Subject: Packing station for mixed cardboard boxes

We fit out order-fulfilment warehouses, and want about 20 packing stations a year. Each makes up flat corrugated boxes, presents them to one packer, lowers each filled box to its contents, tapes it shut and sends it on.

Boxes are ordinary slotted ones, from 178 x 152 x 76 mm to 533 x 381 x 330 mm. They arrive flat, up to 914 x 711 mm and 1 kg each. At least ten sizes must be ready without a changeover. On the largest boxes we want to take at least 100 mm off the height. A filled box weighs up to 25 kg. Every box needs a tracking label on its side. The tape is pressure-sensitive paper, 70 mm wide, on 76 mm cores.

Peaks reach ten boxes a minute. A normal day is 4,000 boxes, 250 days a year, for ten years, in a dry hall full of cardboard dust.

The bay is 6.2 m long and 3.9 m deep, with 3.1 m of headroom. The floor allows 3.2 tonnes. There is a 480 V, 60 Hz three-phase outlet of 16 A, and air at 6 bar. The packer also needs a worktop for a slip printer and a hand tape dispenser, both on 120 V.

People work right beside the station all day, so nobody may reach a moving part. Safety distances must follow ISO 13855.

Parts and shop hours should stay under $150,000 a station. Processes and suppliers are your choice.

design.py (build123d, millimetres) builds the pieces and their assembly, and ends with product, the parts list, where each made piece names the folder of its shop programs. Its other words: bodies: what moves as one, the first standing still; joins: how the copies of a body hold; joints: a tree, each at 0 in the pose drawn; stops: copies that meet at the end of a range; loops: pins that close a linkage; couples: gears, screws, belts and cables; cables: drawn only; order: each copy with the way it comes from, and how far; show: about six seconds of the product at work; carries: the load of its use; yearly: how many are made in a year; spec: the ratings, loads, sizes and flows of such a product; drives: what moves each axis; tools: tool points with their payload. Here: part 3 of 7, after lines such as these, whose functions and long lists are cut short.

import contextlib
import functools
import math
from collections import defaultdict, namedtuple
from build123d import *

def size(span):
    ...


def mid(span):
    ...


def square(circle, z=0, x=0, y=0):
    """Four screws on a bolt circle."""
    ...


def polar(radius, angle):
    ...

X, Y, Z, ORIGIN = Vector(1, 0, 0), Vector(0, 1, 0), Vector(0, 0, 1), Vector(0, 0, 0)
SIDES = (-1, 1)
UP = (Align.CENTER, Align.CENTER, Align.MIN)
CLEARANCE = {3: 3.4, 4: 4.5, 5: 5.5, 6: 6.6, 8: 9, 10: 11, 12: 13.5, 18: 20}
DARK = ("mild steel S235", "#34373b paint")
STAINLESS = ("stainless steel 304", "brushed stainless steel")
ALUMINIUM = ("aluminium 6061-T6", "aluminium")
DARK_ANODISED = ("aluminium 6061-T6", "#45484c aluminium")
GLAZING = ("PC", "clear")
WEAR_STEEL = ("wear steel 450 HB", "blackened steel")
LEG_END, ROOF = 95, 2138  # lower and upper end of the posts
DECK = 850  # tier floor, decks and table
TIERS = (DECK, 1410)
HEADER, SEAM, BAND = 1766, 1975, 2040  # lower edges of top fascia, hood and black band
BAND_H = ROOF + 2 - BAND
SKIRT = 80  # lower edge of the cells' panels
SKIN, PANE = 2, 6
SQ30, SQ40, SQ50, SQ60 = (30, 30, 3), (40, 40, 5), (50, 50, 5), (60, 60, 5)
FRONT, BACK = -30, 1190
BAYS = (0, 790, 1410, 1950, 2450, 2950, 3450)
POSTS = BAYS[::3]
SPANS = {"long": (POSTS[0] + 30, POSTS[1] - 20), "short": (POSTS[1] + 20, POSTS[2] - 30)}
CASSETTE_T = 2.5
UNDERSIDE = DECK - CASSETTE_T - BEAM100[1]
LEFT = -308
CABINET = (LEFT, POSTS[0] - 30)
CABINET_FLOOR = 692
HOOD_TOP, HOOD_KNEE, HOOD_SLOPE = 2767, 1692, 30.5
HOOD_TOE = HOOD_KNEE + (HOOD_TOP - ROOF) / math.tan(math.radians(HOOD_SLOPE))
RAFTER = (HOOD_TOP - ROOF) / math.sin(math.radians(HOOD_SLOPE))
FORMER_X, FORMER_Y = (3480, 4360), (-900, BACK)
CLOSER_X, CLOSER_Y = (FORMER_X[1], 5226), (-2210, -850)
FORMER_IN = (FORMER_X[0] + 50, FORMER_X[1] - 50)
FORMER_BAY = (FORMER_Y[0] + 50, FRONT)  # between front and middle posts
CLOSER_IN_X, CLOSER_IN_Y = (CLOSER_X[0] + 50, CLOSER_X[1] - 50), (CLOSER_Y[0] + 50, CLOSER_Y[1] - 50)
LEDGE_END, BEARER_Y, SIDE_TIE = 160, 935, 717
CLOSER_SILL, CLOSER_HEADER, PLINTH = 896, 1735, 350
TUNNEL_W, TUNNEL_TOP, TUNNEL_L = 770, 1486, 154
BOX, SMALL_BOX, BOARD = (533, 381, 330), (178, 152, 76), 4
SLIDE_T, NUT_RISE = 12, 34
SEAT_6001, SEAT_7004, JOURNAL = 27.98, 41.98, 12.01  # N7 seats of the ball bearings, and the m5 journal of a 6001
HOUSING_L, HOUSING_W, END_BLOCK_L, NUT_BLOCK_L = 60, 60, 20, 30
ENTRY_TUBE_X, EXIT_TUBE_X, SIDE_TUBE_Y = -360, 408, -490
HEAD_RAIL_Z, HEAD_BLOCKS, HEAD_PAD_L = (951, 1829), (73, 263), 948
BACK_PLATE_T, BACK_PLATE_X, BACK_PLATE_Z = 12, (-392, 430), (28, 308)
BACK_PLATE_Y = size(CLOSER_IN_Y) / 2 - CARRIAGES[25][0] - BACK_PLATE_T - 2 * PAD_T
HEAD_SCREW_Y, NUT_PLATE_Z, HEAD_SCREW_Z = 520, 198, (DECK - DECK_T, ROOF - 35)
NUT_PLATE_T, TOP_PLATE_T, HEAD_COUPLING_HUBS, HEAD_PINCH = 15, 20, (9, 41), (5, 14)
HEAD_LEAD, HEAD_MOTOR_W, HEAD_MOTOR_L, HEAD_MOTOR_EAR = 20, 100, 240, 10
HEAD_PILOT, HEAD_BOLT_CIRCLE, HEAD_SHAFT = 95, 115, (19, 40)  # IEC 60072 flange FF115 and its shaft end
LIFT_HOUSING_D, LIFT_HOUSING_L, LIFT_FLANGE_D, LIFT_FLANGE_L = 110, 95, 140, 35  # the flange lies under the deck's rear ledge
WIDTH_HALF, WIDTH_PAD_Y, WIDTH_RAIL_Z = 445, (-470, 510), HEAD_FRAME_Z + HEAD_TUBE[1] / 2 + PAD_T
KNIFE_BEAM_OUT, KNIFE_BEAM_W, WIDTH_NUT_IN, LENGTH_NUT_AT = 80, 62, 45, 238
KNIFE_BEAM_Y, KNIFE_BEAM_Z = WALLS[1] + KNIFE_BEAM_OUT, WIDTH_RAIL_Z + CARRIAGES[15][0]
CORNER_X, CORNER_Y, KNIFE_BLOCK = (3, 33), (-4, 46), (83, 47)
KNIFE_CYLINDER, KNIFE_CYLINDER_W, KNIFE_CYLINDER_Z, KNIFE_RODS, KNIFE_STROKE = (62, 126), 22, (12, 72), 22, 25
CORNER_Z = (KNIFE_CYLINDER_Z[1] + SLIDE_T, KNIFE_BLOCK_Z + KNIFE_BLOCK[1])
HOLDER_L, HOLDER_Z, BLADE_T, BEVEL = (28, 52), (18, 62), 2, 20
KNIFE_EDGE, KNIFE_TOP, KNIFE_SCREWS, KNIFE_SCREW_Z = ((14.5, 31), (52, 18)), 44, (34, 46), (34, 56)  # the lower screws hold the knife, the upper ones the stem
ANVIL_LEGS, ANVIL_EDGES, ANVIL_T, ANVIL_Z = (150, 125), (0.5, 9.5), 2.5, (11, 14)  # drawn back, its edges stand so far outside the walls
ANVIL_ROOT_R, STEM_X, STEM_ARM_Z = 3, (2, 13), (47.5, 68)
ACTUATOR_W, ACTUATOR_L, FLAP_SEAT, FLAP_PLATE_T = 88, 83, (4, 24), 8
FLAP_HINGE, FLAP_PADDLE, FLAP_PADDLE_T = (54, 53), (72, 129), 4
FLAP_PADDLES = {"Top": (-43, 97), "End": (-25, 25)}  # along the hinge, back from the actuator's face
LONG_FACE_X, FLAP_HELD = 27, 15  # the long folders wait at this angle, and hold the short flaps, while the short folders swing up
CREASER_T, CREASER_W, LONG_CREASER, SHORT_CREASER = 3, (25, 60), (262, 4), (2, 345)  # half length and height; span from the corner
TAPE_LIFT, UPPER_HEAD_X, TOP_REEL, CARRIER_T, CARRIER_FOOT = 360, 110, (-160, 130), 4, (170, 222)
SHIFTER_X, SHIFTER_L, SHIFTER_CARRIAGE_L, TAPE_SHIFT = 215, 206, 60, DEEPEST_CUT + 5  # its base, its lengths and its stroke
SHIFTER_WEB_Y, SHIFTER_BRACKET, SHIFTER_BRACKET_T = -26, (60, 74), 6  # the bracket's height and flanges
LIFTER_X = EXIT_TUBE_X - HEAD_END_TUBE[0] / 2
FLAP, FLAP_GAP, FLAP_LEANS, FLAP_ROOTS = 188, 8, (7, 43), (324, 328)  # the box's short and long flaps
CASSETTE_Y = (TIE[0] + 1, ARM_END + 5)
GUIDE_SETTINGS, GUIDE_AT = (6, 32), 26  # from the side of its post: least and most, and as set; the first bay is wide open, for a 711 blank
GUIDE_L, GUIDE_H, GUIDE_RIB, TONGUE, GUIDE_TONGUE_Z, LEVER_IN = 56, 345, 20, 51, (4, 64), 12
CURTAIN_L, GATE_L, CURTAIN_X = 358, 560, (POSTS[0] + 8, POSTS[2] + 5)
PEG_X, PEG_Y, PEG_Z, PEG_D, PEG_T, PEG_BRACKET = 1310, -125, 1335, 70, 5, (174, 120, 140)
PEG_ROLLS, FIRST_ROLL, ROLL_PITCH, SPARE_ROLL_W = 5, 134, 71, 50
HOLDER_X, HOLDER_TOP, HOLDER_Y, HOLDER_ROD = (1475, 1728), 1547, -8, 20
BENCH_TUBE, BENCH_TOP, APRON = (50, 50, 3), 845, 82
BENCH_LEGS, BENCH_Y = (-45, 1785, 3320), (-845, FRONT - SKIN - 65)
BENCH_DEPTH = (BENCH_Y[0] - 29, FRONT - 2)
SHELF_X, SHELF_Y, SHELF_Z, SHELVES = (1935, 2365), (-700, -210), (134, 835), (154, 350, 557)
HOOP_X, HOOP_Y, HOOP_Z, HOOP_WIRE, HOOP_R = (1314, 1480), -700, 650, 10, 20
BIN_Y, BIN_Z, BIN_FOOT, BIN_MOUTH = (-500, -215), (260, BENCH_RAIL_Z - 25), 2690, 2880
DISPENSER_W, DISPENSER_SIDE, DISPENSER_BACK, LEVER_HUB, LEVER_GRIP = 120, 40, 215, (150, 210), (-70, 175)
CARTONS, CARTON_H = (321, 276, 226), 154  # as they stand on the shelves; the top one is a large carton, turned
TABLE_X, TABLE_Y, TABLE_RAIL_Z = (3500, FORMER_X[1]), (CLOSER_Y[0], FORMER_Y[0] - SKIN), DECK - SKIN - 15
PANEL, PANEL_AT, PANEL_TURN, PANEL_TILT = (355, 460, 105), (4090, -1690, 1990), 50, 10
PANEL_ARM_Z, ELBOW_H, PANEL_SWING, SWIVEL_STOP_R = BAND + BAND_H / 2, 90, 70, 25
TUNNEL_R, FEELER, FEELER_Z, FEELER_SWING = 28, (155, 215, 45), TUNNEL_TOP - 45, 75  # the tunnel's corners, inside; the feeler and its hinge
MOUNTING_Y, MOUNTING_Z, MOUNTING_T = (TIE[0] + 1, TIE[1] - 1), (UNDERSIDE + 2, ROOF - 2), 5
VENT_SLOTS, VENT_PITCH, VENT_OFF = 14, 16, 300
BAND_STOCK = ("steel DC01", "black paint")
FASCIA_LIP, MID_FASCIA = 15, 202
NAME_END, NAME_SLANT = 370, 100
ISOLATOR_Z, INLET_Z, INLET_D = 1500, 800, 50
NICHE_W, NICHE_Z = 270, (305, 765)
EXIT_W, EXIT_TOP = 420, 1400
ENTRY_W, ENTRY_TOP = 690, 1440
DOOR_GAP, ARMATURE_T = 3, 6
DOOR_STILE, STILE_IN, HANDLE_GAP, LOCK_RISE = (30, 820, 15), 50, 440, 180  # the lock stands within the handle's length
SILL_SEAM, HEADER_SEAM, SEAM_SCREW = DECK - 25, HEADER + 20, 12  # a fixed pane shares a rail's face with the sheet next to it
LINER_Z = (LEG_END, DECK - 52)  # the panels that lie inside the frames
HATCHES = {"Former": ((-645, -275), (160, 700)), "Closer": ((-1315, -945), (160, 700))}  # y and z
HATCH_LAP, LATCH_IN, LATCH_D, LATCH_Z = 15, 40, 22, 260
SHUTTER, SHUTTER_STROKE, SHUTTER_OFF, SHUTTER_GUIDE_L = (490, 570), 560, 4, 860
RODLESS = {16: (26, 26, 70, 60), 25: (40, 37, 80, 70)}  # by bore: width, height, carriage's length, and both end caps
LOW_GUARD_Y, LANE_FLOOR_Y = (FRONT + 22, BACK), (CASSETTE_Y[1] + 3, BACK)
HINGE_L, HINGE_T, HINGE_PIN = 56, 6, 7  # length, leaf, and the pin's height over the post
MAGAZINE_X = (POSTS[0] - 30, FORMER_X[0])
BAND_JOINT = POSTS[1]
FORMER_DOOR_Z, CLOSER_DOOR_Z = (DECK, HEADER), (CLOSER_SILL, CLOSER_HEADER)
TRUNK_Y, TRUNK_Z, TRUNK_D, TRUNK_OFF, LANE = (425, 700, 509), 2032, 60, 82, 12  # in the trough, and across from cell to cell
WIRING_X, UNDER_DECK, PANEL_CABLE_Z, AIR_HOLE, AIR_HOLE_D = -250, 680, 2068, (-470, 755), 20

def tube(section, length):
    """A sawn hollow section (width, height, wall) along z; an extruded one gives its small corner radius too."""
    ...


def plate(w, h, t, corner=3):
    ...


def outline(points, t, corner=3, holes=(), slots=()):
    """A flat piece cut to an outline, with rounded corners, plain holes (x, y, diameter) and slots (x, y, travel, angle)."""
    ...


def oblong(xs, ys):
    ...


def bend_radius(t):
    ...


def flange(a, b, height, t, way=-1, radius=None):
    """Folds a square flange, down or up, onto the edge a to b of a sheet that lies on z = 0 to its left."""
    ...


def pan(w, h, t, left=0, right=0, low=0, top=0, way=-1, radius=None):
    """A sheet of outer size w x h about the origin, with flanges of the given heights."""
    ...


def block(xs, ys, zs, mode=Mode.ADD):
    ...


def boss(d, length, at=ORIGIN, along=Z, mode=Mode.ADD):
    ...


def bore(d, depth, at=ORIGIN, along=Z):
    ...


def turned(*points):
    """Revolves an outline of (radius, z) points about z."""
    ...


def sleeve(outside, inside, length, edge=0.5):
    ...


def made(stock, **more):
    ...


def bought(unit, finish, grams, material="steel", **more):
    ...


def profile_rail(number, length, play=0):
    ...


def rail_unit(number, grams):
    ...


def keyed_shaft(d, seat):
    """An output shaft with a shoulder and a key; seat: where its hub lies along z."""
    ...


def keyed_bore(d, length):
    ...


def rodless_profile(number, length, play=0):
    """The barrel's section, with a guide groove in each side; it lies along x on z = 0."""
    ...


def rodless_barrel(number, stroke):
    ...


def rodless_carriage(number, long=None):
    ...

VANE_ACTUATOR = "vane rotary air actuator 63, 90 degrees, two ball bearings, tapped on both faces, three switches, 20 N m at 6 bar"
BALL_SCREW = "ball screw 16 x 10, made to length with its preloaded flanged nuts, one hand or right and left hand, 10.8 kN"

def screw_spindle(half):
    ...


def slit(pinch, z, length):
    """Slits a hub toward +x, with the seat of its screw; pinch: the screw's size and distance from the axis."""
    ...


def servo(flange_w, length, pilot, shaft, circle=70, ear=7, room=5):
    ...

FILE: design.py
@made(STAINLESS)
def make_shifter_bracket():
    """A Z between the lifter's carriage and the shifter's base; x is the head's."""
    (high, wide), t = SHIFTER_BRACKET, SHIFTER_BRACKET_T
    near, far = SHIFTER_X + t + bend_radius(t), LIFTER_X - RODLESS[25][1] - 10 - t - bend_radius(t)
    with BuildPart() as bracket:
        block((near, far), (-high / 2, high / 2), (0, t))
        flange((far, -high / 2), (far, high / 2), wide, t)
        flange((near, high / 2), (near, -high / 2), wide, t, way=1)
    return bracket.part


SHIFTER_UNIT = "electric slide, stroke 125, with ball screw, ball guide and folded 24 V servo with its own driver, EtherCAT, 100 N"


@bought(SHIFTER_UNIT, "aluminium", 1250, "aluminium")
def make_shifter_body():
    (w, h, *_), end = RODLESS[25], SHIFTER_L / 2
    with BuildPart() as body:
        add(rodless_profile(25, SHIFTER_L))
        with GridLocations(SHIFTER_L - 10, 1, 2, 1):
            Box(10, w, h, align=UP)
        block((end, end + 15), (-21, 21), (-44, h))  # belt case
        block((end - 78, end), (-21, 21), (-44, -2))  # motor
    return body.part


@bought(SHIFTER_UNIT, "black paint", 220, "aluminium")
def make_shifter_carriage():
    return rodless_carriage(25, SHIFTER_CARRIAGE_L)


LIFTER_UNIT = "rodless air cylinder 25 x 360 with guided carriage, end lock and reed switches, 295 N at 6 bar"


@bought(LIFTER_UNIT, "aluminium", 1700, "aluminium")
def make_lifter_body():
    return rodless_barrel(25, TAPE_LIFT)


@bought(LIFTER_UNIT, "black paint", 400, "aluminium")
def make_lifter_carriage():
    return rodless_carriage(25)


@made(DARK)
def make_head_back_plate():
    with BuildPart() as back:
        with BuildSketch():
            with Locations((mid(BACK_PLATE_X), 0)):
                RectangleRounded(size(BACK_PLATE_X), size(BACK_PLATE_Z), 10)
            with Locations((150, 0)):
                RectangleRounded(150, 160, 25, mode=Mode.SUBTRACT)
        extrude(amount=BACK_PLATE_T)
    return back.part


@made(DARK)
def make_nut_plate():
    reach = BACK_PLATE_Y - HEAD_SCREW_Y
    return outline([(-45, -42), (45, -42), (65, reach), (-65, reach)], NUT_PLATE_T, 1, [(0, 0, 40.5)])


@rail_unit(25, 2870)
def make_head_rail():
    return profile_rail(25, size(HEAD_RAIL_Z))


HEAD_SCREW = f"ball screw and nut 25 x {HEAD_LEAD}, thread 1259 long, 15 kN dynamic, 30 kN static"

@bought(HEAD_SCREW, "bright steel", 4600, "bearing steel", threads=[{"male": True, "d": 20, "pitch": 1, "from": [0, 0, -22], "to": [0, 0, -30.5]}])
def make_head_screw():
    top = size(HEAD_SCREW_Z)
    with BuildPart() as screw:
        turned((0, -52), (8.5, -52), (8.5, -30.5), (10, -30.5), (10, 0), (12.5, 0), (12.5, top - 2), (8, top - 2), (8, top), (6, top), (6, top + 10), (0, top + 10))
    return screw.part


@bought(HEAD_SCREW, "grey steel", 572, "bearing steel")
def make_head_nut():
    with BuildPart() as nut:
        turned((12.55, -12), (31, -12), (31, 0), (20, 0), (20, 73), (12.55, 73))
        Box(70, 48, 200, mode=Mode.INTERSECT)
    return nut.part


@bought("lock nut KM4, M20 x 1, with locking insert", "blackened steel", 19, threads=[{"male": False, "d": 20, "pitch": 1, "from": [0, 0, 0], "to": [0, 0, 6]}])
def make_bearing_nut():
    with BuildPart() as nut:
        turned((10, 0), (13, 0), (16, 1.5), (16, 6), (10, 6))
        with PolarLocations(16, 4):
            Box(4, 4, 12, mode=Mode.SUBTRACT)
    return nut.part


THRUST_BEARING = "angular contact ball bearing 7004 B, 20 x 42 x 12, sealed, matched for pairs set back to back"


@bought(THRUST_BEARING, "ground steel", 45, "bearing steel")
def make_outer_ring_7004():
    return sleeve(42, 27.6, 12, 0)


@bought(THRUST_BEARING, "ground steel", 22, "bearing steel")
def make_inner_ring_7004():
    return sleeve(27, 20, 12, 0)


@made(ALUMINIUM)
def make_lift_housing():
    """z runs down from the deck: a pair of 7004 bearings, the coupling's room and the pilot of the motor's flange FF115."""
    r, rim, pilot, end = LIFT_HOUSING_D / 2, LIFT_FLANGE_D / 2, HEAD_PILOT / 2, LIFT_HOUSING_L
    step = end - LIFT_FLANGE_L
    with BuildPart() as housing:
        turned((SEAT_7004 / 2, 0), (r - 1, 0), (r, 1), (r, step), (rim - 1, step), (rim, step + 1), (rim, end - 1), (rim - 1, end),
               (pilot + 0.5, end), (pilot, end - 0.5), (pilot, end - 4), (24, end - 4), (24, 28), (17, 28), (17, 24), (SEAT_7004 / 2, 24))
        for z in HEAD_COUPLING_HUBS:
            bore(8, rim, (HEAD_PINCH[1], rim, 31 + z), -Y)  # for the coupling's key
    return housing.part


@made(ALUMINIUM)
def make_top_bearing_plate():
    return outline(oblong((-50, 50), (-40, size(CLOSER_IN_Y) / 2 - HEAD_SCREW_Y)), TOP_PLATE_T, 3, [(0, 0, SEAT_6001)])


@bought("jaw coupling 40 x 50 with clamping hubs, bores 17 and 19, 17 N m", "aluminium", 120, "aluminium")
def make_head_coupling():
    with BuildPart() as coupling:
        turned((8.5, 0), (20, 0), (20, 18), (17, 18), (17, 32), (20, 32), (20, 50), (9.5, 50), (9.5, 22), (8.5, 22))
        for z in HEAD_COUPLING_HUBS:
            slit(HEAD_PINCH, z, 18)
    return coupling.part


HEAD_MOTOR = "servo motor 1 kW 480 V 1500 rpm, 6.4 N m, 19 N m peak, spring brake 24 V 10 N m, absolute encoder, flange 100"


@bought(HEAD_MOTOR, "black paint", 7000)
def make_head_motor():
    return servo(HEAD_MOTOR_W, HEAD_MOTOR_L, HEAD_PILOT, HEAD_SHAFT[0], HEAD_BOLT_CIRCLE, HEAD_MOTOR_EAR, room=8)


@bought(HEAD_MOTOR, "bright steel", 155)
def make_head_shaft():
    with BuildPart() as shaft:
        boss(HEAD_SHAFT[0], HEAD_SHAFT[1] + 29.8, (0, 0, -29.8))
    return shaft.part


# ---------------------------------------------------------------- Closing head: knives, creasers and folders

@rail_unit(15, 1280)
def make_width_rail():
    return profile_rail(15, 2 * WIDTH_HALF - 4)


@bought(BALL_SCREW, "bright steel", 1380, "bearing steel")
def make_width_screw():
    return screw_spindle(WIDTH_HALF)


@made(STAINLESS)
def make_knife_beam():
    """The tab takes the nut of the width screw; the front beam is the rear one turned over."""
    half, tab, near, far = KNIFE_BEAM_W / 2, -WIDTH_NUT_IN - NUT_BLOCK_L / 2, ENTRY_TUBE_X + 32, ENTRY_TUBE_X - 32
    return outline([(far, tab), (near, tab), (near, -half), (BACK_PLATE_X[1], -half), (BACK_PLATE_X[1], half), (far, half)], SLIDE_T, 2)


@made(ALUMINIUM)
def make_knife_slider():
    return outline(oblong((-30, 30), (CORNER_Y[0] - KNIFE_BEAM_OUT, KNIFE_BEAM_W / 2)), SLIDE_T)


@made(ALUMINIUM)
def make_knife_block():
    """The post is screwed to its face x = 0."""
    with BuildPart() as holder:
        Box(KNIFE_BLOCK[0], size(CORNER_Y), KNIFE_BLOCK[1], align=(Align.MAX, Align.CENTER, Align.MIN))
    return holder.part


@made(DARK_ANODISED)
def make_corner_post():
    """It takes the forces of knife, creaser and short folder, so that no piston rod is bent."""
    with BuildPart() as post:
        Box(size(CORNER_X), size(CORNER_Y), size(CORNER_Z), align=UP)
    return post.part


@made(DARK_ANODISED)
def make_corner_foot():
    return outline([(CORNER_X[0], CORNER_Y[0] + 1), (CORNER_X[1], CORNER_Y[0] + 1), (40, 20), (98, 80), (80, 98), (CORNER_X[0], CORNER_Y[1])], SLIDE_T)


KNIFE_CYLINDER_UNIT = "compact twin-rod air cylinder 16 x 25 with two pistons, ball guides, end plate and reed switches, 240 N out and 180 N back at 6 bar"


@bought(KNIFE_CYLINDER_UNIT, "aluminium", 210, "aluminium")
def make_knife_cylinder():
    """x runs outward along the corner's diagonal."""
    with BuildPart() as body:
        block(KNIFE_CYLINDER, (-KNIFE_CYLINDER_W / 2, KNIFE_CYLINDER_W / 2), KNIFE_CYLINDER_Z)
        for s in SIDES:
            bore(8.1, size(KNIFE_CYLINDER) - 5, (KNIFE_CYLINDER[0], 0, mid(KNIFE_CYLINDER_Z) + s * KNIFE_RODS / 2), X)
    return body.part


@bought(KNIFE_CYLINDER_UNIT, "bright steel", 110)
def make_knife_rods():
    with BuildPart() as rods:
        block((HOLDER_L[1], KNIFE_CYLINDER[0] - 0.5), (-KNIFE_CYLINDER_W / 2, KNIFE_CYLINDER_W / 2), HOLDER_Z)
        for s in SIDES:
            boss(8, size(KNIFE_CYLINDER) - 6, (KNIFE_CYLINDER[0] - 0.5, 0, mid(KNIFE_CYLINDER_Z) + s * KNIFE_RODS / 2), X)
    return rods.part


@made(ALUMINIUM)
def make_knife_holder():
    with BuildPart() as holder:
        block(HOLDER_L, (BLADE_T / 2, BLADE_T / 2 + 12), HOLDER_Z)
    return holder.part


@made(("tool steel O1", "ground steel"))
def make_corner_knife():
    """A slanted edge with a 20 degree bevel; y is the head's z."""
    a, b = (Vector(p) for p in KNIFE_EDGE)
    into = Z.cross(b - a).normalized()
    with BuildPart() as knife:
        with BuildSketch():
            Polygon(*KNIFE_EDGE, (b.X, KNIFE_TOP), (a.X, KNIFE_TOP), align=None)
        extrude(amount=BLADE_T)
        with BuildSketch(Plane(a - (b - a) * 0.5, x_dir=into, z_dir=into.cross(Z))):
            Polygon((0, 0), polar(8, BEVEL), (0, polar(8, BEVEL)[1]), align=None)
        extrude(amount=2 * (b - a).length, dir=b - a, mode=Mode.SUBTRACT)
    return knife.part


@made(WEAR_STEEL)
def make_corner_anvil():
    """x and y count outward from the box's corner. Drawn back against the inside of the walls, its outer edges score them over the creasers."""
    (inner, outer), (long, short) = ANVIL_EDGES, ANVIL_LEGS
    with BuildPart() as anvil:
        with BuildSketch() as sketch:
            Polygon((outer, outer), (outer - long, outer), (outer - long, inner), (inner, inner), (inner, outer - short), (outer, outer - short), align=None)
            fillet(sketch.vertices().sort_by_distance(ORIGIN)[1:], 1)
            fillet(sketch.vertices().sort_by_distance(ORIGIN)[0], ANVIL_ROOT_R)
        extrude(amount=ANVIL_T, dir=Z)
    return anvil.part


@made(WEAR_STEEL)
def make_anvil_stem():
    """It follows the knife through the slit and reaches down inside the corner; its slots set the anvil on either level. x and y as on the knife."""
    (near, far), (under, top), foot = STEM_X, STEM_ARM_Z, ANVIL_Z[1] + ANVIL_T
    with BuildPart() as stem:
        add(outline([(near, foot), (far, foot), (far, under), (HOLDER_L[1], under), (HOLDER_L[1], top), (near, top)], BLADE_T, 1))
        with BuildSketch():
            with Locations([(x, KNIFE_SCREW_Z[1] + size(ANVIL_Z) / 2) for x in KNIFE_SCREWS]):
                SlotCenterToCenter(size(ANVIL_Z), CLEARANCE[4], rotation=90)
        extrude(amount=BLADE_T, mode=Mode.SUBTRACT)
    return stem.part


@bought(VANE_ACTUATOR, "bright steel", 125)
def make_flap_shaft():
    return keyed_shaft(17, FLAP_SEAT)


@made(ALUMINIUM)
def make_flap_arm():
    """With the paddle shut, x runs into the box and y down; the heel passes over the creaser, the anvils and the wall."""
    (root, tip), face = FLAP_PADDLE, FLAP_HINGE[1]
    seat = face - FLAP_PADDLE_T
    with BuildPart() as arm:
        add(outline([(-20, -22), (14, -22), (40, 8), (tip - 4, 36), (tip - 4, seat), (root - 8, seat), (root - 15, 35), (0, 35), (-20, 16)], size(FLAP_SEAT), 4))
        keyed_bore(17, size(FLAP_SEAT))
    return arm.part


def flap_paddle(kind):
    return outline(oblong(FLAP_PADDLE, FLAP_PADDLES[kind]), FLAP_PADDLE_T, 8)


@made(STAINLESS)
def make_top_paddle():
    """Narrow enough to stand between the knives of the smallest box."""
    return flap_paddle("Top")


@made(STAINLESS)
def make_end_paddle():
    return flap_paddle("End")


@made(STAINLESS)
def make_flap_hanger():
    """It carries a long folder and its creaser under the beam; from the hinge, x runs up and y toward the box."""
    half, low, top = ACTUATOR_W / 2, LONG_CREASER[1] + CREASER_T - FLAP_HINGE[1], KNIFE_BEAM_Z - FLAP_PLATE_T - FLAP_HINGE[1]
    middle = FLAP_HINGE[0] - KNIFE_BEAM_OUT
    return outline([(low, middle - 25), (top, middle - 25), (top, middle + 25), (half, half), (low, half)], FLAP_PLATE_T, 1)


@made(STAINLESS)
def make_hanger_foot():
    return plate(KNIFE_BEAM_W, KNIFE_BEAM_W, FLAP_PLATE_T)


@made(STAINLESS)
def make_flap_plate():
    """It carries a short folder and its creaser beside a corner post; x and y as on the hanger."""
    half, low, (near, far) = ACTUATOR_W / 2, CREASER_T - FLAP_HINGE[1], (FLAP_HINGE[0] - x for x in CORNER_X)
    return outline([(low, -half), (half, -half), (62, far), (107, far), (107, near), (half, near), (half - 7, half), (low, half)], FLAP_PLATE_T, 1)


@made(STAINLESS)
def make_long_creaser():
    """Its edge on y = 0 scores the whole of a long wall; it passes under the knives."""
    half, (tip, root), at = LONG_CREASER[0], CREASER_W, LONG_FACE_X - ACTUATOR_L - FLAP_PLATE_T / 2
    return outline([(-half, 0), (half, 0), (half, tip), (at + 40, root), (at - 40, root), (-half, tip)], CREASER_T, 6)


@made(STAINLESS)
def make_short_creaser():
    """Its edge on x = 0 scores a short wall; it passes under the long creasers."""
    (near, far), (tip, root) = SHORT_CREASER, CREASER_W
    return outline([(0, -near), (0, -far), (tip, -far), (root, -60), (root, -near)], CREASER_T, 2)


@bought("ultrasonic distance sensor 24 V, 60 to 1000 mm", "black plastic", 60, "ABS")
def make_fill_sensor():
    with BuildPart() as sensor:
        add(plate(44, 24, 20, 2))
        boss(18, 12, (0, 0, 20))
    return sensor.part


CARDBOARD = "#8f7156 card"


CARTON = "slotted corrugated box 533 x 381 x 330"


@bought(CARTON, CARDBOARD, 560, "card", prop=True)
def make_box():
    long, wide, _ = BOX
    with BuildPart() as box:
        Box(long, wide, FLAP_ROOTS[1], align=UP)
        offset(amount=-BOARD, openings=box.faces().sort_by(Axis.Z)[-1], kind=Kind.INTERSECTION)
        block((-long, long), (BOARD - wide / 2, wide / 2 - BOARD), FLAP_ROOTS, Mode.SUBTRACT)
    return box.part


def box_flap(span):
    """It reaches along x from its crease, which is the z axis."""
    with BuildPart() as flap:
        with BuildSketch():
            Circle(BOARD / 2)
            Rectangle(FLAP - BOARD / 2, BOARD, align=(Align.MIN, Align.CENTER))
        extrude(amount=span / 2 - FLAP_GAP, both=True)
    return flap.part


@bought(CARTON, CARDBOARD, 40, "card", prop=True)
def make_short_flap():
    return box_flap(BOX[1])


@bought(CARTON, CARDBOARD, 55, "card", prop=True)
def make_long_flap():
    return box_flap(BOX[0])


# ---------------------------------------------------------------- Cassettes and what hangs on the magazine

def cassette(bay):
    """The stack lies against its guides; the picker's sensor finds its top and its rear edge."""
    return pan(size(BAYS[bay:bay + 2]) - 2, size(CASSETTE_Y), CASSETTE_T, top=20)


@made(STAINLESS)
def make_cassette_790():
    return cassette(0)


@made(STAINLESS)
def make_cassette_620():
    return cassette(1)


@made(STAINLESS)
def make_cassette_540():
    return cassette(2)


@made(STAINLESS)
def make_cassette_500():
    return cassette(3)


@made(STAINLESS)
def make_blank_guide():
    """A slim angle beside its post. Its slotted tongue lies behind the post, off the middle, so that two guides pass each other there."""
    t, half = CASSETTE_T, GUIDE_H / 2
    with BuildPart() as guide:
        block((-GUIDE_L, -t), (-half, half), (0, t))
        fillet(guide.edges().filter_by(Axis.Z).group_by(Axis.X)[0], 10)
        flange((-t, -half), (-t, half), TONGUE, t)
        for ys in ((-half, GUIDE_TONGUE_Z[0]), (GUIDE_TONGUE_Z[1], half)):
            block((0, t), ys, (t - TONGUE, t - GUIDE_RIB), Mode.SUBTRACT)
        with BuildSketch(Plane((0, mid(GUIDE_TONGUE_Z), -LEVER_IN - mid(GUIDE_SETTINGS)), x_dir=Z, z_dir=X)):
            SlotCenterToCenter(size(GUIDE_SETTINGS), CLEARANCE[5])
        extrude(amount=t, mode=Mode.SUBTRACT)
    return guide.part


@bought("ratchet clamp handle 45 with stud M5 x 10", "black plastic", 30, "zinc", threads=[{"male": True, "d": 5, "pitch": 0.8, "from": [0, 0, 0], "to": [0, 0, -10]}])
def make_clamp_lever():
    with BuildPart() as lever:
        turned((0, -10), (2.5, -10), (2.5, 0), (7, 0), (7, 26), (0, 26))
        block((0, 42), (-4, 4), (18, 25))
    return lever.part


@bought("safety light curtain 24 V, type 4, 14 mm resolution, 8 ms, 358 long", "#e8b80e paint", 520, "aluminium")
def make_light_curtain():
    return plate(32, CURTAIN_L, 30, 3)


@bought("safety light curtain 24 V, type 4, 14 mm resolution, 10 ms, 560 long, with muting for the boxes", "aluminium", 760, "aluminium")
def make_gate_curtain():
    return plate(30, GATE_L, 30, 3)


@made(STAINLESS)
def make_peg_bracket():
    with BuildPart() as bracket:
        with Locations((PEG_BRACKET[0] / 2, 0, 0)):
            add(pan(*PEG_BRACKET[:2], PEG_T, left=PEG_BRACKET[2], way=1))
    return bracket.part


@made(STAINLESS)
def make_roll_peg():
    return sleeve(PEG_D, PEG_D - 4, FIRST_ROLL + (PEG_ROLLS - 1) * ROLL_PITCH + SPARE_ROLL_W, 0)


@made(DARK)
def make_slip_holder():
    high = HOLDER_TOP - TIERS[1] + CASSETTE_T
    with BuildPart() as holder:
        add(pan(size(HOLDER_X), high, 2, low=34))
        with BuildSketch():
            Polygon((-20, -45), (45, -45), (-20, 0), align=None)
        extrude(amount=2, mode=Mode.SUBTRACT)
    return holder.part


@made(DARK)
def make_holder_rod():
    return sleeve(HOLDER_ROD, 0, HEADER - HOLDER_TOP + 40, 0)


# ---------------------------------------------------------------- Benches

@made(STAINLESS)
def make_bench_leg():
    return tube(BENCH_TUBE, BENCH_TOP - SKIN)


@made(STAINLESS)
def make_long_bench_rail():
    return tube(BENCH_TUBE, BENCH_LEGS[1] - BENCH_LEGS[0] - 50)


@made(STAINLESS)
def make_short_bench_rail():
    return tube(BENCH_TUBE, BENCH_LEGS[2] - BENCH_LEGS[1] - 50)


@made(STAINLESS)
def make_bench_cross_rail():
    return tube(BENCH_TUBE, size(BENCH_Y) - 50)


@made(STAINLESS)
def make_bench_rib():
    return tube(BENCH_TUBE, size(BENCH_Y))


@made(STAINLESS)
def make_bench_wall_rail():
    return tube(SQ40, BENCH_LEGS[2] - BENCH_LEGS[0] + 50)


@made(STAINLESS)
def make_long_bench_top():
    return pan(BENCH_LEGS[1] - BENCH_LEGS[0] + 29, size(BENCH_DEPTH), SKIN, left=APRON, low=APRON)


@made(STAINLESS)
def make_short_bench_top():
    return pan(BENCH_LEGS[2] - BENCH_LEGS[1] + 29, size(BENCH_DEPTH), SKIN, right=APRON, low=APRON)


@made(STAINLESS)
def make_shelf_side():
    return pan(size(SHELF_Y), size(SHELF_Z), SKIN)


@made(("stainless steel 304", "#3d4043 paint"))
def make_shelf_back():
    return pan(size(SHELF_X), BIN_Z[1] - SHELF_Z[0] - 2, SKIN)


@made(STAINLESS)
def make_shelf():
    return pan(size(SHELF_X) - 2 * SKIN, size(SHELF_Y) - 2, SKIN, 20, 20, 20)


BIN_STOCK = ("stainless steel 304", "#6a6f73 paint")


@made(BIN_STOCK)
def make_bin_side():
    with BuildPart() as side:
        with BuildSketch():
            Polygon((0, 0), (BIN_FOOT - SHELF_X[1], 0), (BIN_MOUTH - SHELF_X[1], size(BIN_Z)), (0, size(BIN_Z)), align=None)
        extrude(amount=SKIN)
    return side.part


@made(BIN_STOCK)
def make_bin_floor():
    return pan(BIN_FOOT - SHELF_X[1] - 2, size(BIN_Y) - 2 * SKIN, SKIN)


@made(BIN_STOCK)
def make_bin_slope():
    return pan(math.hypot(BIN_MOUTH - BIN_FOOT, size(BIN_Z)) - 2, size(BIN_Y) - 2 * SKIN, SKIN)


@made(STAINLESS)
def make_bag_hoop():
    high = BENCH_TOP - SKIN - HOOP_Z
    with BuildPart() as hoop:
        with BuildLine(Plane.XZ):
            FilletPolyline((0, high), (0, 0), (size(HOOP_X), 0), (size(HOOP_X), high), radius=HOOP_R)
        with BuildSketch(Plane.XY.offset(high)):
            Circle(HOOP_WIRE / 2)
        sweep()
    return hoop.part


def closed_carton(k):
    return plate(CARTONS[k], CARTONS[-1], CARTON_H, 2)


@bought("carton of packing slips, large", "#6d543e card", 2500, "card", prop=True)
def make_large_carton():
    return closed_carton(0)


@bought("carton of packing slips, medium", "#6d543e card", 2100, "card", prop=True)
def make_medium_carton():
    return closed_carton(1)


@bought("laser printer for packing slips, 120 V", "white plastic", 11000, "ABS")
def make_printer():
    with BuildPart() as printer:
        with BuildSketch(Plane.YZ):
            Polygon((-170, 0), (170, 0), (170, 310), (-100, 310), (-170, 268), align=None)
        extrude(amount=195, both=True)
        fillet(printer.edges().filter_by(Axis.Z), 12)
        block((-150, 150), (-70, 120), (285, 310), Mode.SUBTRACT)  # output tray
        block((-45, 45), (-170, -150), (15, 42), Mode.SUBTRACT)  # grip of the paper drawer
        for z in (75, 215):
            block((-195, 195), (-170, -167), (z, z + 3), Mode.SUBTRACT)
    return printer.part


DISPENSER = "lever dispenser for gummed tape, with water heater 120 V"


def dispenser_section(grow):
    """A hump over the roll, a sloping brow, and a nose that overhangs the foot."""
    with BuildSketch(Plane.YZ) as section:
        with BuildLine():
            Polyline((-150, 0), (DISPENSER_BACK, 0), (DISPENSER_BACK, 245))
            ThreePointArc((DISPENSER_BACK, 245), (120, 318 + grow), (20, 296 + grow))
            ThreePointArc((20, 296 + grow), (-110, 272 + grow), (-195 - grow, 185))
            Line((-195 - grow, 185), (-195 - grow, 150))
            ThreePointArc((-195 - grow, 150), (-158 - grow, 85), (-150, 0))
        make_face()
        fillet(section.vertices().filter_by(lambda corner: corner.Y > 1), 20)
    return section.sketch


@bought(DISPENSER, "black plastic", 7000, "ABS")
def make_dispenser_body():
    out, hub, grip = DISPENSER_W / 2 + DISPENSER_SIDE + 3, Vector(LEVER_HUB), Vector(LEVER_GRIP)
    with BuildPart() as body:
        extrude(dispenser_section(6), amount=DISPENSER_W / 2, both=True)
        block((-40, 40), (-205, -160), (160, 175), Mode.SUBTRACT)  # tape outlet
        boss(36, 30, (0, -150, 215), (-Y).rotate(Axis.X, -40))  # heater switch
        boss(20, 2 * out, (-out, *LEVER_HUB), X)
        with BuildSketch(Plane.YZ.offset(-out)):
            SlotCenterPoint((hub + grip) / 2, grip, 22)
            with Locations(hub):
                Circle(24)
        extrude(amount=-8)
        boss(30, 45, (-out, *LEVER_GRIP), -X)
    return body.part


@bought(DISPENSER, "white plastic", 1500, "ABS")
def make_dispenser_side():
    with BuildPart() as side:
        extrude(dispenser_section(0), amount=DISPENSER_SIDE / 2, both=True)
        fillet(side.edges().filter_by(lambda edge: abs(edge.center().X) > 1 and edge.center().Z > 1), 10)
        bore(20.4, DISPENSER_SIDE, (-DISPENSER_SIDE / 2, *LEVER_HUB), X)
    return side.part


# ---------------------------------------------------------------- Packing table, tunnel and operator panel

@made(STAINLESS)
def make_table_leg():
    return tube(SQ30, DECK - SKIN - SQ30[1])


@made(STAINLESS)
def make_table_cross_rail():
    return tube(SQ30, size(TABLE_X) - 64)


@made(STAINLESS)
def make_table_side_rail():
    return tube(SQ30, size(TABLE_Y) - 4)


@made(STAINLESS)
def make_table_top():
    return pan(size(TABLE_X), size(TABLE_Y), SKIN, left=40, low=40)


@made(STAINLESS)
def make_tunnel_cheek():
    return pan(TUNNEL_L, TUNNEL_TOP - DECK, SKIN, left=40, right=40, radius=TUNNEL_R)


@made(STAINLESS)
def make_tunnel_roof():
    with BuildPart() as roof:
        add(pan(TUNNEL_L, ENTRY_W, SKIN, left=42, right=42))
        with BuildSketch():
            RectangleRounded(TUNNEL_L - 2 * SKIN, TUNNEL_W - 2 * SKIN, TUNNEL_R + 0.5)
            Rectangle(TUNNEL_L - 8 * SKIN, TUNNEL_W, mode=Mode.INTERSECT)
        extrude(amount=SKIN)
    return roof.part


@made(STAINLESS)
def make_box_feeler():
    """It hangs in the tunnel's mouth. The flaps of a tall box swing it up; lower boxes pass under it, and the fill sensors see them come in."""
    wide, high, deep = FEELER
    return pan(wide, high, SKIN, left=deep, right=deep)


SUPPORT_ARM = "support arm 48 with wall flange, elbow and swivel coupling with friction brake and stop pin"


@bought(SUPPORT_ARM, "#c9ccce paint", 2100, "aluminium")
def make_panel_arm():
    reach, under = CLOSER_X[0] - 2 * SKIN - PANEL_AT[0], -ELBOW_H / 2
    with BuildPart() as arm:
        add(plate(110, BAND_H - 2, 10, 8))
        boss(70, 60, (0, 0, 10))
        boss(48, reach, (0, 0, 10))
        block((-40, 40), (under, -under), (reach - 40, reach + 45))
        bore(36.1, 50, (0, under, reach), Y)
        bore(46, 6.2, (0, under + 49.9, reach), Y)
        with BuildSketch(Plane((0, under, reach), x_dir=-Z, z_dir=Y)):
            SlotArc(Edge.make_circle(SWIVEL_STOP_R, start_angle=-PANEL_SWING, end_angle=PANEL_SWING), 6.2)
        extrude(amount=8, mode=Mode.SUBTRACT)
    return arm.part


@bought(SUPPORT_ARM, "#c9ccce paint", 500, "aluminium")
def make_panel_swivel():
    top = PANEL_ARM_Z - ELBOW_H / 2 - PANEL_AT[2]
    with BuildPart() as swivel:
        turned((0, 0), (52, 0), (52, 8), (31, 8), (31, top - 0.1), (18, top - 0.1), (18, top + 50), (22, top + 50), (22, top + 56), (0, top + 56))
        boss(6, 8, (SWIVEL_STOP_R, 0, top - 1))
    return swivel.part


OPERATOR_PANEL = "operator panel 15 inch, touch screen, 24 V, in its pendant housing"


def panel_face():
    return Plane(ORIGIN, x_dir=X, z_dir=(-Y).rotate(Axis.X, PANEL_TILT))


@bought(OPERATOR_PANEL, "#d2d4d6 paint", 8200, "aluminium")
def make_operator_panel():
    w, h, d = PANEL
    with BuildPart() as housing:
        with Locations(panel_face()):
            with Locations((0, -h / 2 - 22, 0)):
                Box(w, h, d)
        fillet(housing.edges(), 10)
        boss(104, 34, ORIGIN, -Z)
        with Locations(panel_face()):
            with Locations((0, -h / 2 - 60, d / 2)):
                Box(w - 60, h - 140, 8, mode=Mode.SUBTRACT)
            with Locations((0, -75, d / 2)):
                Cylinder(14, 8, mode=Mode.SUBTRACT)  # badge reader
    return housing.part


@bought(OPERATOR_PANEL, "white plastic", 700, "glass")
def make_screen():
    w, h, d = PANEL
    with BuildPart() as screen:
        with Locations(panel_face()):
            with Locations((0, -h / 2 - 60, d / 2 - 2.5)):
                Box(w - 72, h - 152, 3)
    return screen.part


# ---------------------------------------------------------------- Electrics and air

@made(("galvanised steel DX51D", "zinc steel"))
def make_mounting_plate():
    with BuildPart() as part:
        add(plate(size(MOUNTING_Y), size(MOUNTING_Z), MOUNTING_T))
        for y in TRUNK_Y:  # cable ways into the trough
            bore(TRUNK_D, MOUNTING_T, (mid(MOUNTING_Y) - y, TRUNK_Z - mid(MOUNTING_Z), 0))
    return part.part


def device(w, h, d):
    """A unit with a fixing lug at each end and a row of terminals on its front."""
    with BuildPart() as unit:
        block((-w / 2, w / 2), (-h / 2, h / 2), (0, d))
        block((-9, 9), (-h / 2 - 16, h / 2 + 16), (0, 3))
        block((4 - w / 2, w / 2 - 4), (4 - h / 2, 16 - h / 2), (d, d + 8))
    return unit.part


DEVICES = {"Servo drive": (75, 230, 178), "Inverter": (80, 170, 150), "Power supply": (85, 125, 125), "Motion controller": (200, 100, 90),
           "Safety controller": (135, 100, 115), "Breaker row": (290, 85, 70), "Contactor": (45, 80, 90), "Terminal row": (420, 50, 45),
           "Valve island": (110, 190, 70), "Junction box": (120, 200, 80), "Transformer": (150, 130, 150)}


@bought("double-axis servo drive 3 x 480 V, 2 x 6 A, 18 A peak, mains filter, built-in braking resistor 150 W, brake outputs, safe stop 1, safely limited position and torque", "#2b2d30 plastic", 3100, "PC")
def make_servo_drive():
    return device(*DEVICES["Servo drive"])


@bought("frequency inverter 3 x 480 V, 0.75 kW, mains filter, safe torque off", "#45484c plastic", 1500, "PC")
def make_inverter():
    return device(*DEVICES["Inverter"])


@bought("power supply 3 x 480 V to 24 V, 20 A, 480 W", "aluminium", 1300, "aluminium")
def make_power_supply():
    return device(*DEVICES["Power supply"])


@bought("motion controller 24 V with EtherCAT, and eight EtherCAT P ports that carry bus and 24 V in one cable", "grey plastic", 1000, "PC")
def make_motion_controller():
    return device(*DEVICES["Motion controller"])


@bought("safety controller 24 V, 32 inputs, 8 outputs, safe bus to the drives and junction boxes", "#e8b80e plastic", 700, "PC")
def make_safety_controller():
    return device(*DEVICES["Safety controller"])


@bought("breakers on their rail: four of 3 poles, 480 V, 10 A, and eight electronic ones for 24 V, each set from 1 to 6 A", "white plastic", 1900, "PC")
def make_breaker_row():
    return device(*DEVICES["Breaker row"])


@bought("safety contactor 3 x 480 V, 12 A, coil 24 V", "grey plastic", 380, "PC")
def make_contactor():
    return device(*DEVICES["Contactor"])


@bought("row of 60 terminals 2.5 mm2 with earth bar, on its rail", "grey plastic", 800, "PA6")
def make_terminal_row():
    return device(*DEVICES["Terminal row"])


@bought("valve island 24 V, 12 places for 5/2 and 5/3 valves, 32 inputs, EtherCAT", "#9aa0a6 plastic", 1600, "aluminium")
def make_valve_island():
    return device(*DEVICES["Valve island"])


@bought("junction box with motor terminals 480 V and 16 safe remote inputs 24 V", "#c9ccce paint", 1400, "aluminium")
def make_junction_box():
    return device(*DEVICES["Junction box"])


@bought("lockable isolator 3 x 480 V, 25 A, with its handle", "#c0281e plastic", 150, "PA6")
def make_isolator():
    with BuildPart() as isolator:
        add(plate(66, 66, 8, 5))
        block((-8, 8), (-22, 22), (8, 30))
        boss(21, 70, (0, 0, -70))
    return isolator.part


@bought("mains inlet plug IEC 60309, 3 poles and earth, 480 V, 16 A, panel mounting", "#c0281e plastic", 130, "PA6")
def make_mains_inlet():
    with BuildPart() as inlet:
        add(plate(75, 75, 4, 4))
        boss(INLET_D - 1, 25, (0, 0, -25))
        boss(56, 40, (0, 0, 4))
        bore(50, 37, (0, 0, 7))
        for at in square(26.5, 7):
            boss(5, 30, at)
    return inlet.part


@bought("rubber grommet for a 9 hole, bore 6", "black rubber", 0.5, "rubber")
def make_grommet():
    with BuildPart() as grommet:
        turned((3, -5), (4.7, -5), (4.7, 0), (6.5, 0), (6.5, 2), (3, 2))
    return grommet.part


def open_grommet(hole):
    with BuildPart() as grommet:
        turned((hole / 2 - 2, -6), (hole / 2 + 0.3, -6), (hole / 2 + 0.3, 0), (hole / 2 + 3, 0), (hole / 2 + 3, 2), (hole / 2 - 2, 2))
    return grommet.part


@bought("open rubber grommet for a 20 hole", "black rubber", 1.5, "rubber")
def make_wide_grommet():
    return open_grommet(AIR_HOLE_D)


@bought("open rubber grommet for a 60 hole", "black rubber", 5.5, "rubber")
def make_trunk_grommet():
    return open_grommet(TRUNK_D)


@bought("control transformer 480 V to 120 V, 1500 VA, fused", "#45484c paint", 16000)
def make_transformer():
    return device(*DEVICES["Transformer"])


@bought("filter fan 24 V 6 W, 120 mm", "black plastic", 280, "PBT-GF30")
def make_cabinet_fan():
    with BuildPart() as fan:
        add(plate(120, 120, 25, 6))
        Hole(56)
        boss(44, 22)
        with PolarLocations(0, 2):
            Box(116, 4, 4, align=UP)
        with PolarLocations(35, 7):
            with Locations(Location((0, 0, 14), (30, 0, 0))):
                Box(32, 24, 1.5)
    return fan.part


@bought("air service unit G1/2: lockable valve, filter, regulator 6 bar and dump valve 24 V", "#8d9296 paint", 1500, "aluminium")
def make_air_unit():
    with BuildPart() as unit:
        block((-100, 100), (-95, 12), (0, 3))
        block((-80, 80), (-95, -45), (3, 58))
        for x in (-40, 40):
            boss(42, 105, (x, -95, 31), -Y)
        boss(36, 35, (0, -45, 31), Y)
    return unit.part


@bought("stop button 40 mm in yellow box, two opening contacts", "#c0281e plastic", 160, "PC")
def make_stop_button():
    with BuildPart() as button:
        add(plate(40, 76, 36, 4))
        boss(22, 14, (0, 0, 36))
        boss(38, 12, (0, 0, 50))
    return button.part


# ---------------------------------------------------------------- Hood, cabinet and magazine skin

def hood_side():
    with BuildPart() as side:
        with BuildSketch():
            Polygon((LEFT, SEAM), (HOOD_TOE, SEAM), (HOOD_TOE, ROOF), (HOOD_KNEE, HOOD_TOP), (LEFT, HOOD_TOP), align=None)
        extrude(amount=SKIN)
    return side.part


@made(STAINLESS)
def make_hood_side():
    return hood_side()


@made(STAINLESS)
def make_hood_end():
    return pan(BACK - FRONT + 2 * SKIN, HOOD_TOP - SEAM - 2, SKIN)


@made(STAINLESS)
def make_hood_roof():
    return pan(HOOD_KNEE - LEFT + SKIN, BACK - FRONT + 2 * SKIN, SKIN)


@made(STAINLESS)
def make_hood_slope():
    return pan(RAFTER - 4, BACK - FRONT + 2 * SKIN, SKIN)


@made(STAINLESS)
def make_crown():
    return pan(FORMER_X[0] - HOOD_TOE - 2 * SKIN, ROOF - SEAM, SKIN)

@made(STAINLESS)
def make_magazine_roof():
    return pan(FORMER_X[0] - HOOD_TOE - 8, BACK - FRONT, SKIN)


@made(STAINLESS)
def make_cabinet_front():
    return pan(size(CABINET), SEAM - CABINET_FLOOR - 1, SKIN)


@made(STAINLESS)
def make_cabinet_back():
    """With the holes of the isolator and the mains inlet."""
    with BuildPart() as back:
        add(pan(size(CABINET), SEAM - CABINET_FLOOR - 1, SKIN))
        for z, d in ((ISOLATOR_Z, 22), (INLET_Z, INLET_D)):
            bore(d, SKIN, (0, z - mid((CABINET_FLOOR, SEAM - 1)), 0))
    return back.part


@made(STAINLESS)
def make_cabinet_cover():
    return pan(BACK - FRONT + 2 * SKIN, SEAM - CABINET_FLOOR - 2, SKIN)


def vent(x):
    with GridLocations(VENT_PITCH, 1, VENT_SLOTS, 1):
        with Locations((x, 0)):
            Box(6, 120, 3 * SKIN, mode=Mode.SUBTRACT)


@made(STAINLESS)
def make_cabinet_floor():
    with BuildPart() as floor:
        add(pan(BACK - FRONT, size(CABINET) - 1, SKIN))
        vent(-VENT_OFF)  # air inlet
    return floor.part


@made(STAINLESS)
def make_cabinet_apron():
    """It shuts the cabinet between its floor and the floor tie; the flange lies under the tie."""
    return pan(size(MOUNTING_Y), UNDERSIDE - CABINET_FLOOR + SKIN, SKIN, top=45)


@made(STAINLESS)
def make_cabinet_roof():
    """It parts the cabinet from the hood; x is the product's y, and its corners clear the posts."""
    half, deep = (BACK - FRONT - 1) / 2, size(CABINET) / 2
    side = [(half, -deep - 40), (half, deep - 41), (half - 41, deep - 41), (half - 41, deep - 0.5)]
    with BuildPart() as roof:
        add(outline(side + [(-x, y) for x, y in reversed(side)], SKIN, 2))
        vent(VENT_OFF)
    return roof.part


@made(STAINLESS)
def make_long_top_fascia():
    return pan(size(SPANS["long"]) - 2, SEAM - HEADER - 1, SKIN, low=FASCIA_LIP, top=FASCIA_LIP)


@made(STAINLESS)
def make_short_top_fascia():
    return pan(size(SPANS["short"]) - 2, SEAM - HEADER - 1, SKIN, low=FASCIA_LIP, top=FASCIA_LIP)


@made(STAINLESS)
def make_long_middle_fascia():
    return pan(size(SPANS["long"]) - 2, MID_FASCIA, SKIN, low=FASCIA_LIP, top=FASCIA_LIP)


@made(STAINLESS)
def make_short_middle_fascia():
    return pan(size(SPANS["short"]) - 2, MID_FASCIA, SKIN, low=FASCIA_LIP, top=FASCIA_LIP)


@made(STAINLESS)
def make_long_lower_fascia():
    return pan(size(SPANS["long"]) - 2, DECK - UNDERSIDE + 2, SKIN, low=FASCIA_LIP, top=FASCIA_LIP)


@made(STAINLESS)
def make_short_lower_fascia():
    return pan(size(SPANS["short"]) - 2, DECK - UNDERSIDE + 2, SKIN, low=FASCIA_LIP, top=FASCIA_LIP)


def lane_floor(span):
    """It shuts the picker's lane from below."""
    return pan(size(span) - 20, size(LANE_FLOOR_Y), SKIN, low=DECK - UNDERSIDE - 3, way=1)


@made(STAINLESS)
def make_long_lane_floor():
    return lane_floor(SPANS["long"])


@made(STAINLESS)
def make_short_lane_floor():
    return lane_floor(SPANS["short"])


@made(GLAZING)
def make_long_rear_pane():
    return plate(POSTS[1] - MAGAZINE_X[0] - 4, SEAM - UNDERSIDE - 4, PANE, 8)


@made(GLAZING)
def make_short_rear_pane():
    return plate(MAGAZINE_X[1] - POSTS[1] - 4, SEAM - UNDERSIDE - 4, PANE, 8)


# ---------------------------------------------------------------- The band round the roofs

@made(("steel DC01", "white paint"))
def make_name_strip():
    with BuildPart() as strip:
        with BuildSketch():
            Polygon((LEFT, 0), (NAME_END, 0), (NAME_END + NAME_SLANT, BAND_H), (LEFT, BAND_H), align=None)
        extrude(amount=SKIN)
    return strip.part


@made(BAND_STOCK)
def make_left_band():
    with BuildPart() as strip:
        with BuildSketch():
            Polygon((NAME_END + 1, 0), (BAND_JOINT, 0), (BAND_JOINT, BAND_H), (NAME_END + NAME_SLANT + 1, BAND_H), align=None)
        extrude(amount=SKIN)
    return strip.part


@made(BAND_STOCK)
def make_right_band():
    return pan(FORMER_X[0] - 2 * SKIN - BAND_JOINT - 1, BAND_H, SKIN)


@made(BAND_STOCK)
def make_cell_band():
    return pan(FRONT - FORMER_Y[0], BAND_H, SKIN)


@made(BAND_STOCK)
def make_closer_side_band():
    return pan(FORMER_Y[0] - CLOSER_Y[0], BAND_H, SKIN)


# ---------------------------------------------------------------- Skin of the cells

def notched(w, h, notch_w, notch_h):
    """A pane with a doorway for the boxes in its lower edge."""
    with BuildPart() as pane:
        with BuildSketch():
            RectangleRounded(w, h, 8)
            with Locations((0, -h / 2)):
                RectangleRounded(notch_w, 2 * notch_h, 20, mode=Mode.SUBTRACT)
        extrude(amount=PANE)
    return pane.part


def trunk_way(w, heights, x):
    with BuildPart() as header:
        add(pan(w, size(heights), SKIN))
        bore(TRUNK_D, SKIN, (x, TRUNK_Z - mid(heights), 0))
    return header.part


def hatch_way(cell, middle):
    """The opening behind a hatch, in a panel whose x runs against the product's y."""
    ys, zs = HATCHES[cell]
    with BuildSketch() as way:
        with Locations((middle[0] - mid(ys), mid(zs) - middle[1])):
            RectangleRounded(size(ys) - 2 * HATCH_LAP, size(zs) - 2 * HATCH_LAP, 8)
    return way.sketch


@made(STAINLESS)
def make_closer_hatch():
    """The forming cell takes the same hatch."""
    ys, zs = HATCHES["Closer"]
    return outline(oblong((-size(ys) / 2, size(ys) / 2), (-size(zs) / 2, size(zs) / 2)), SKIN, 6, [(LATCH_IN - size(ys) / 2, LATCH_Z - mid(zs), LATCH_D + 0.5)])


@made(STAINLESS)
def make_former_side_panel():
    """It lines the frame from inside."""
    y, z = mid(FORMER_BAY), mid(LINER_Z)
    with BuildPart() as panel:
        add(pan(size(FORMER_BAY) - 8, size(LINER_Z), SKIN))
        extrude(hatch_way("Former", (y, z)), amount=SKIN, mode=Mode.SUBTRACT)
        bore(AIR_HOLE_D, SKIN, (y - AIR_HOLE[0], AIR_HOLE[1] - z, 0))  # for the air unit's hose and cable
    return panel.part


@made(STAINLESS)
def make_former_right_panel():
    return pan(size(FORMER_BAY) + 10, SILL_SEAM - SKIRT, SKIN)


@made(STAINLESS)
def make_former_front_panel():
    with BuildPart() as panel:
        with BuildSketch():
            Rectangle(size(FORMER_X), DECK - SKIRT)
            with Locations((0, mid(NICHE_Z) - mid((SKIRT, DECK)))):
                RectangleRounded(NICHE_W, size(NICHE_Z), 8, mode=Mode.SUBTRACT)
        extrude(amount=SKIN)
    return panel.part


@made(STAINLESS)
def make_former_side_header():
    return pan(size(FORMER_BAY) + 48, ROOF - HEADER, SKIN)


@made(STAINLESS)
def make_former_front_header():
    return pan(size(FORMER_X), ROOF - HEADER, SKIN)


@made(STAINLESS)
def make_former_right_header():
    return trunk_way(BACK - CLOSER_Y[1] - 10, (HEADER_SEAM, ROOF), TRUNK_OFF - (BACK - CLOSER_Y[1] + 10) / 2)


@made(STAINLESS)
def make_former_roof():
    return pan(size(FORMER_X) - 2, size(FORMER_Y), SKIN)


@made(GLAZING)
def make_former_rear_pane():
    return plate(size(FORMER_X) - 4, ROOF - SKIRT - 4, PANE, 8)


@made(GLAZING)
def make_former_right_pane():
    """It reaches down to the side tie behind the middle post."""
    y0, y1, y2 = CLOSER_Y[1] + 10, FRONT + 56, BACK
    with BuildPart() as pane:
        with BuildSketch() as outline:
            Polygon((y0, SILL_SEAM + 1), (y1, SILL_SEAM + 1), (y1, SIDE_TIE - 25), (y2, SIDE_TIE - 25), (y2, HEADER_SEAM - 1), (y0, HEADER_SEAM - 1), align=None)
            fillet(outline.vertices(), 8)
        extrude(amount=PANE)
    return pane.part


@made(GLAZING)
def make_low_side_guard():
    return plate(size(LOW_GUARD_Y), SIDE_TIE - 27 - SKIRT, PANE, 8)


@made(GLAZING)
def make_former_side_door():
    return plate(size(FORMER_BAY) - 50 - 2 * DOOR_GAP, size(FORMER_DOOR_Z) - 2 * DOOR_GAP, PANE, 8)


@made(GLAZING)
def make_former_front_door():
    return notched(size(FORMER_IN) - 2 * DOOR_GAP, size(FORMER_DOOR_Z) - 2 * DOOR_GAP, EXIT_W, EXIT_TOP - DECK)


@made(GLAZING)
def make_closer_door():
    return plate(size(CLOSER_IN_X) - 2 * DOOR_GAP, size(CLOSER_DOOR_Z) - 2 * DOOR_GAP, PANE, 8)


@made(GLAZING)
def make_entry_pane():
    return notched(size(CLOSER_Y) - 110, CLOSER_HEADER - DECK - 4, ENTRY_W, ENTRY_TOP - DECK)


@made(GLAZING)
def make_exit_pane():
    return notched(size(CLOSER_Y), CLOSER_HEADER - SILL_SEAM - 4, EXIT_W, EXIT_TOP - SILL_SEAM)


@made(GLAZING)
def make_exit_shutter():
    return plate(*SHUTTER, PANE, 8)


@bought("guide profile of polyethylene, slot 7, cut to length, tapped M5", "white plastic", 480, "HDPE")
def make_shutter_guide():
    """x runs along it; its slot opens toward -y, where the shutter's edge lies on y = 0."""
    with BuildPart() as profile:
        block((-SHUTTER_GUIDE_L / 2, SHUTTER_GUIDE_L / 2), (-12, 22), (0, 20))
        block((-SHUTTER_GUIDE_L / 2, SHUTTER_GUIDE_L / 2), (-12, 1), (SHUTTER_OFF - 0.5, SHUTTER_OFF + PANE + 0.5), Mode.SUBTRACT)
    return profile.part


SHUTTER_UNIT = "rodless air cylinder 16 x 560 with guided carriage, side bracket and coded safety switch, 120 N at 6 bar; a preset regulator holds its closing port to 2.5 bar"


@bought(SHUTTER_UNIT, "aluminium", 950, "aluminium")
def make_shutter_cylinder():
    return rodless_barrel(16, SHUTTER_STROKE)


@bought(SHUTTER_UNIT, "black paint", 130, "aluminium")
def make_shutter_carriage():
    w, _, long, _ = RODLESS[16]
    with BuildPart() as carriage:
        add(rodless_carriage(16))
        block((-long / 2, long / 2), (w / 2 + 1, w / 2 + 30), (SHUTTER_OFF + PANE, SHUTTER_OFF + PANE + 10))
    return carriage.part


@made(GLAZING)
def make_closer_rear_pane():
    return plate(size(CLOSER_X) - 12, CLOSER_HEADER - DECK - 4, PANE, 8)


@made(STAINLESS)
def make_closer_front_panel():
    return pan(size(CLOSER_X), CLOSER_SILL - PLINTH, SKIN)


@made(("steel DC01", "#8d9296 paint"))
def make_plinth():
    return pan(size(CLOSER_X), PLINTH - SKIRT - 1, SKIN)


@made(STAINLESS)
def make_closer_entry_panel():
    with BuildPart() as panel:
        add(pan(size(CLOSER_IN_Y) - 8, size(LINER_Z), SKIN))
        extrude(hatch_way("Closer", (mid(CLOSER_Y), mid(LINER_Z))), amount=SKIN, mode=Mode.SUBTRACT)
    return panel.part


@made(STAINLESS)
def make_closer_exit_panel():
    return pan(size(CLOSER_Y), SILL_SEAM - SKIRT, SKIN)


@made(STAINLESS)
def make_closer_rear_panel():
    return pan(size(CLOSER_X) - 12, DECK - SKIRT, SKIN)


@made(STAINLESS)
def make_closer_front_header():
    return pan(size(CLOSER_X), ROOF - CLOSER_HEADER, SKIN)


@made(STAINLESS)
def make_closer_entry_header():
    return pan(FORMER_Y[0] - CLOSER_Y[0] - 2, ROOF - CLOSER_HEADER, SKIN)


@made(STAINLESS)
def make_closer_exit_header():
    return pan(size(CLOSER_Y), ROOF - CLOSER_HEADER, SKIN)


@made(STAINLESS)
def make_closer_rear_header():
    return trunk_way(size(CLOSER_X) - 12, (CLOSER_HEADER, ROOF), size(CLOSER_X) / 2 + 6 - TRUNK_OFF)


@made(STAINLESS)
def make_closer_roof():
    return pan(size(CLOSER_X) - 2, size(CLOSER_Y), SKIN)


# ---------------------------------------------------------------- Door fittings

DOOR_HINGE = "guard door hinge 56 x 60, glass-filled polyamide"


@bought(DOOR_HINGE, "white plastic", 30, "PA6-GF30")
def make_hinge_frame_leaf():
    """The pin lies along z; the leaf lies toward -x with its back on y = -HINGE_PIN."""
    with BuildPart() as leaf:
        block((-28, -7), (-HINGE_PIN, HINGE_T - HINGE_PIN), (-HINGE_L / 2, HINGE_L / 2))
        for z in (-HINGE_L / 2, 14):
            block((-8, 0), (-HINGE_PIN, HINGE_T - HINGE_PIN), (z, z + 14))
            boss(13, 14, (0, 0, z))
        boss(6, HINGE_L, (0, 0, -HINGE_L / 2))
    return leaf.part


@bought(DOOR_HINGE, "white plastic", 20, "PA6-GF30")
def make_hinge_door_leaf():
    with BuildPart() as leaf:
        block((7.5, 32), (-HINGE_PIN, HINGE_T - HINGE_PIN), (-HINGE_L / 2, HINGE_L / 2))
        block((0, 8), (-HINGE_PIN + 1, HINGE_T - HINGE_PIN), (-13.9, 13.9))
        boss(13, 27.8, (0, 0, -13.9))
        Hole(3.05)
    return leaf.part


@bought("safety door lock 24 V, magnetic, 500 N, two channels", "black plastic", 350, "PA6-GF30")
def make_door_lock():
    return plate(36, 110, 30, 4)


@bought("coded armature of the magnetic door lock, tapped M5", "zinc steel", 85)
def make_lock_armature():
    return plate(24, 100, ARMATURE_T, 3)


@bought("tube handle 20 x 480, posts 440 apart, M5", "black paint", 260, "aluminium")
def make_door_handle():
    with BuildPart() as handle:
        for s in SIDES:
            boss(14, 30, (0, s * HANDLE_GAP / 2, 0))
        boss(20, HANDLE_GAP + 40, (0, -HANDLE_GAP / 2 - 20, 34), Y)
    return handle.part


@made(ALUMINIUM)
def make_door_stile():
    """It stiffens the free edge of a door."""
    with BuildPart() as stile:
        Box(*DOOR_STILE, align=UP)
    return stile.part
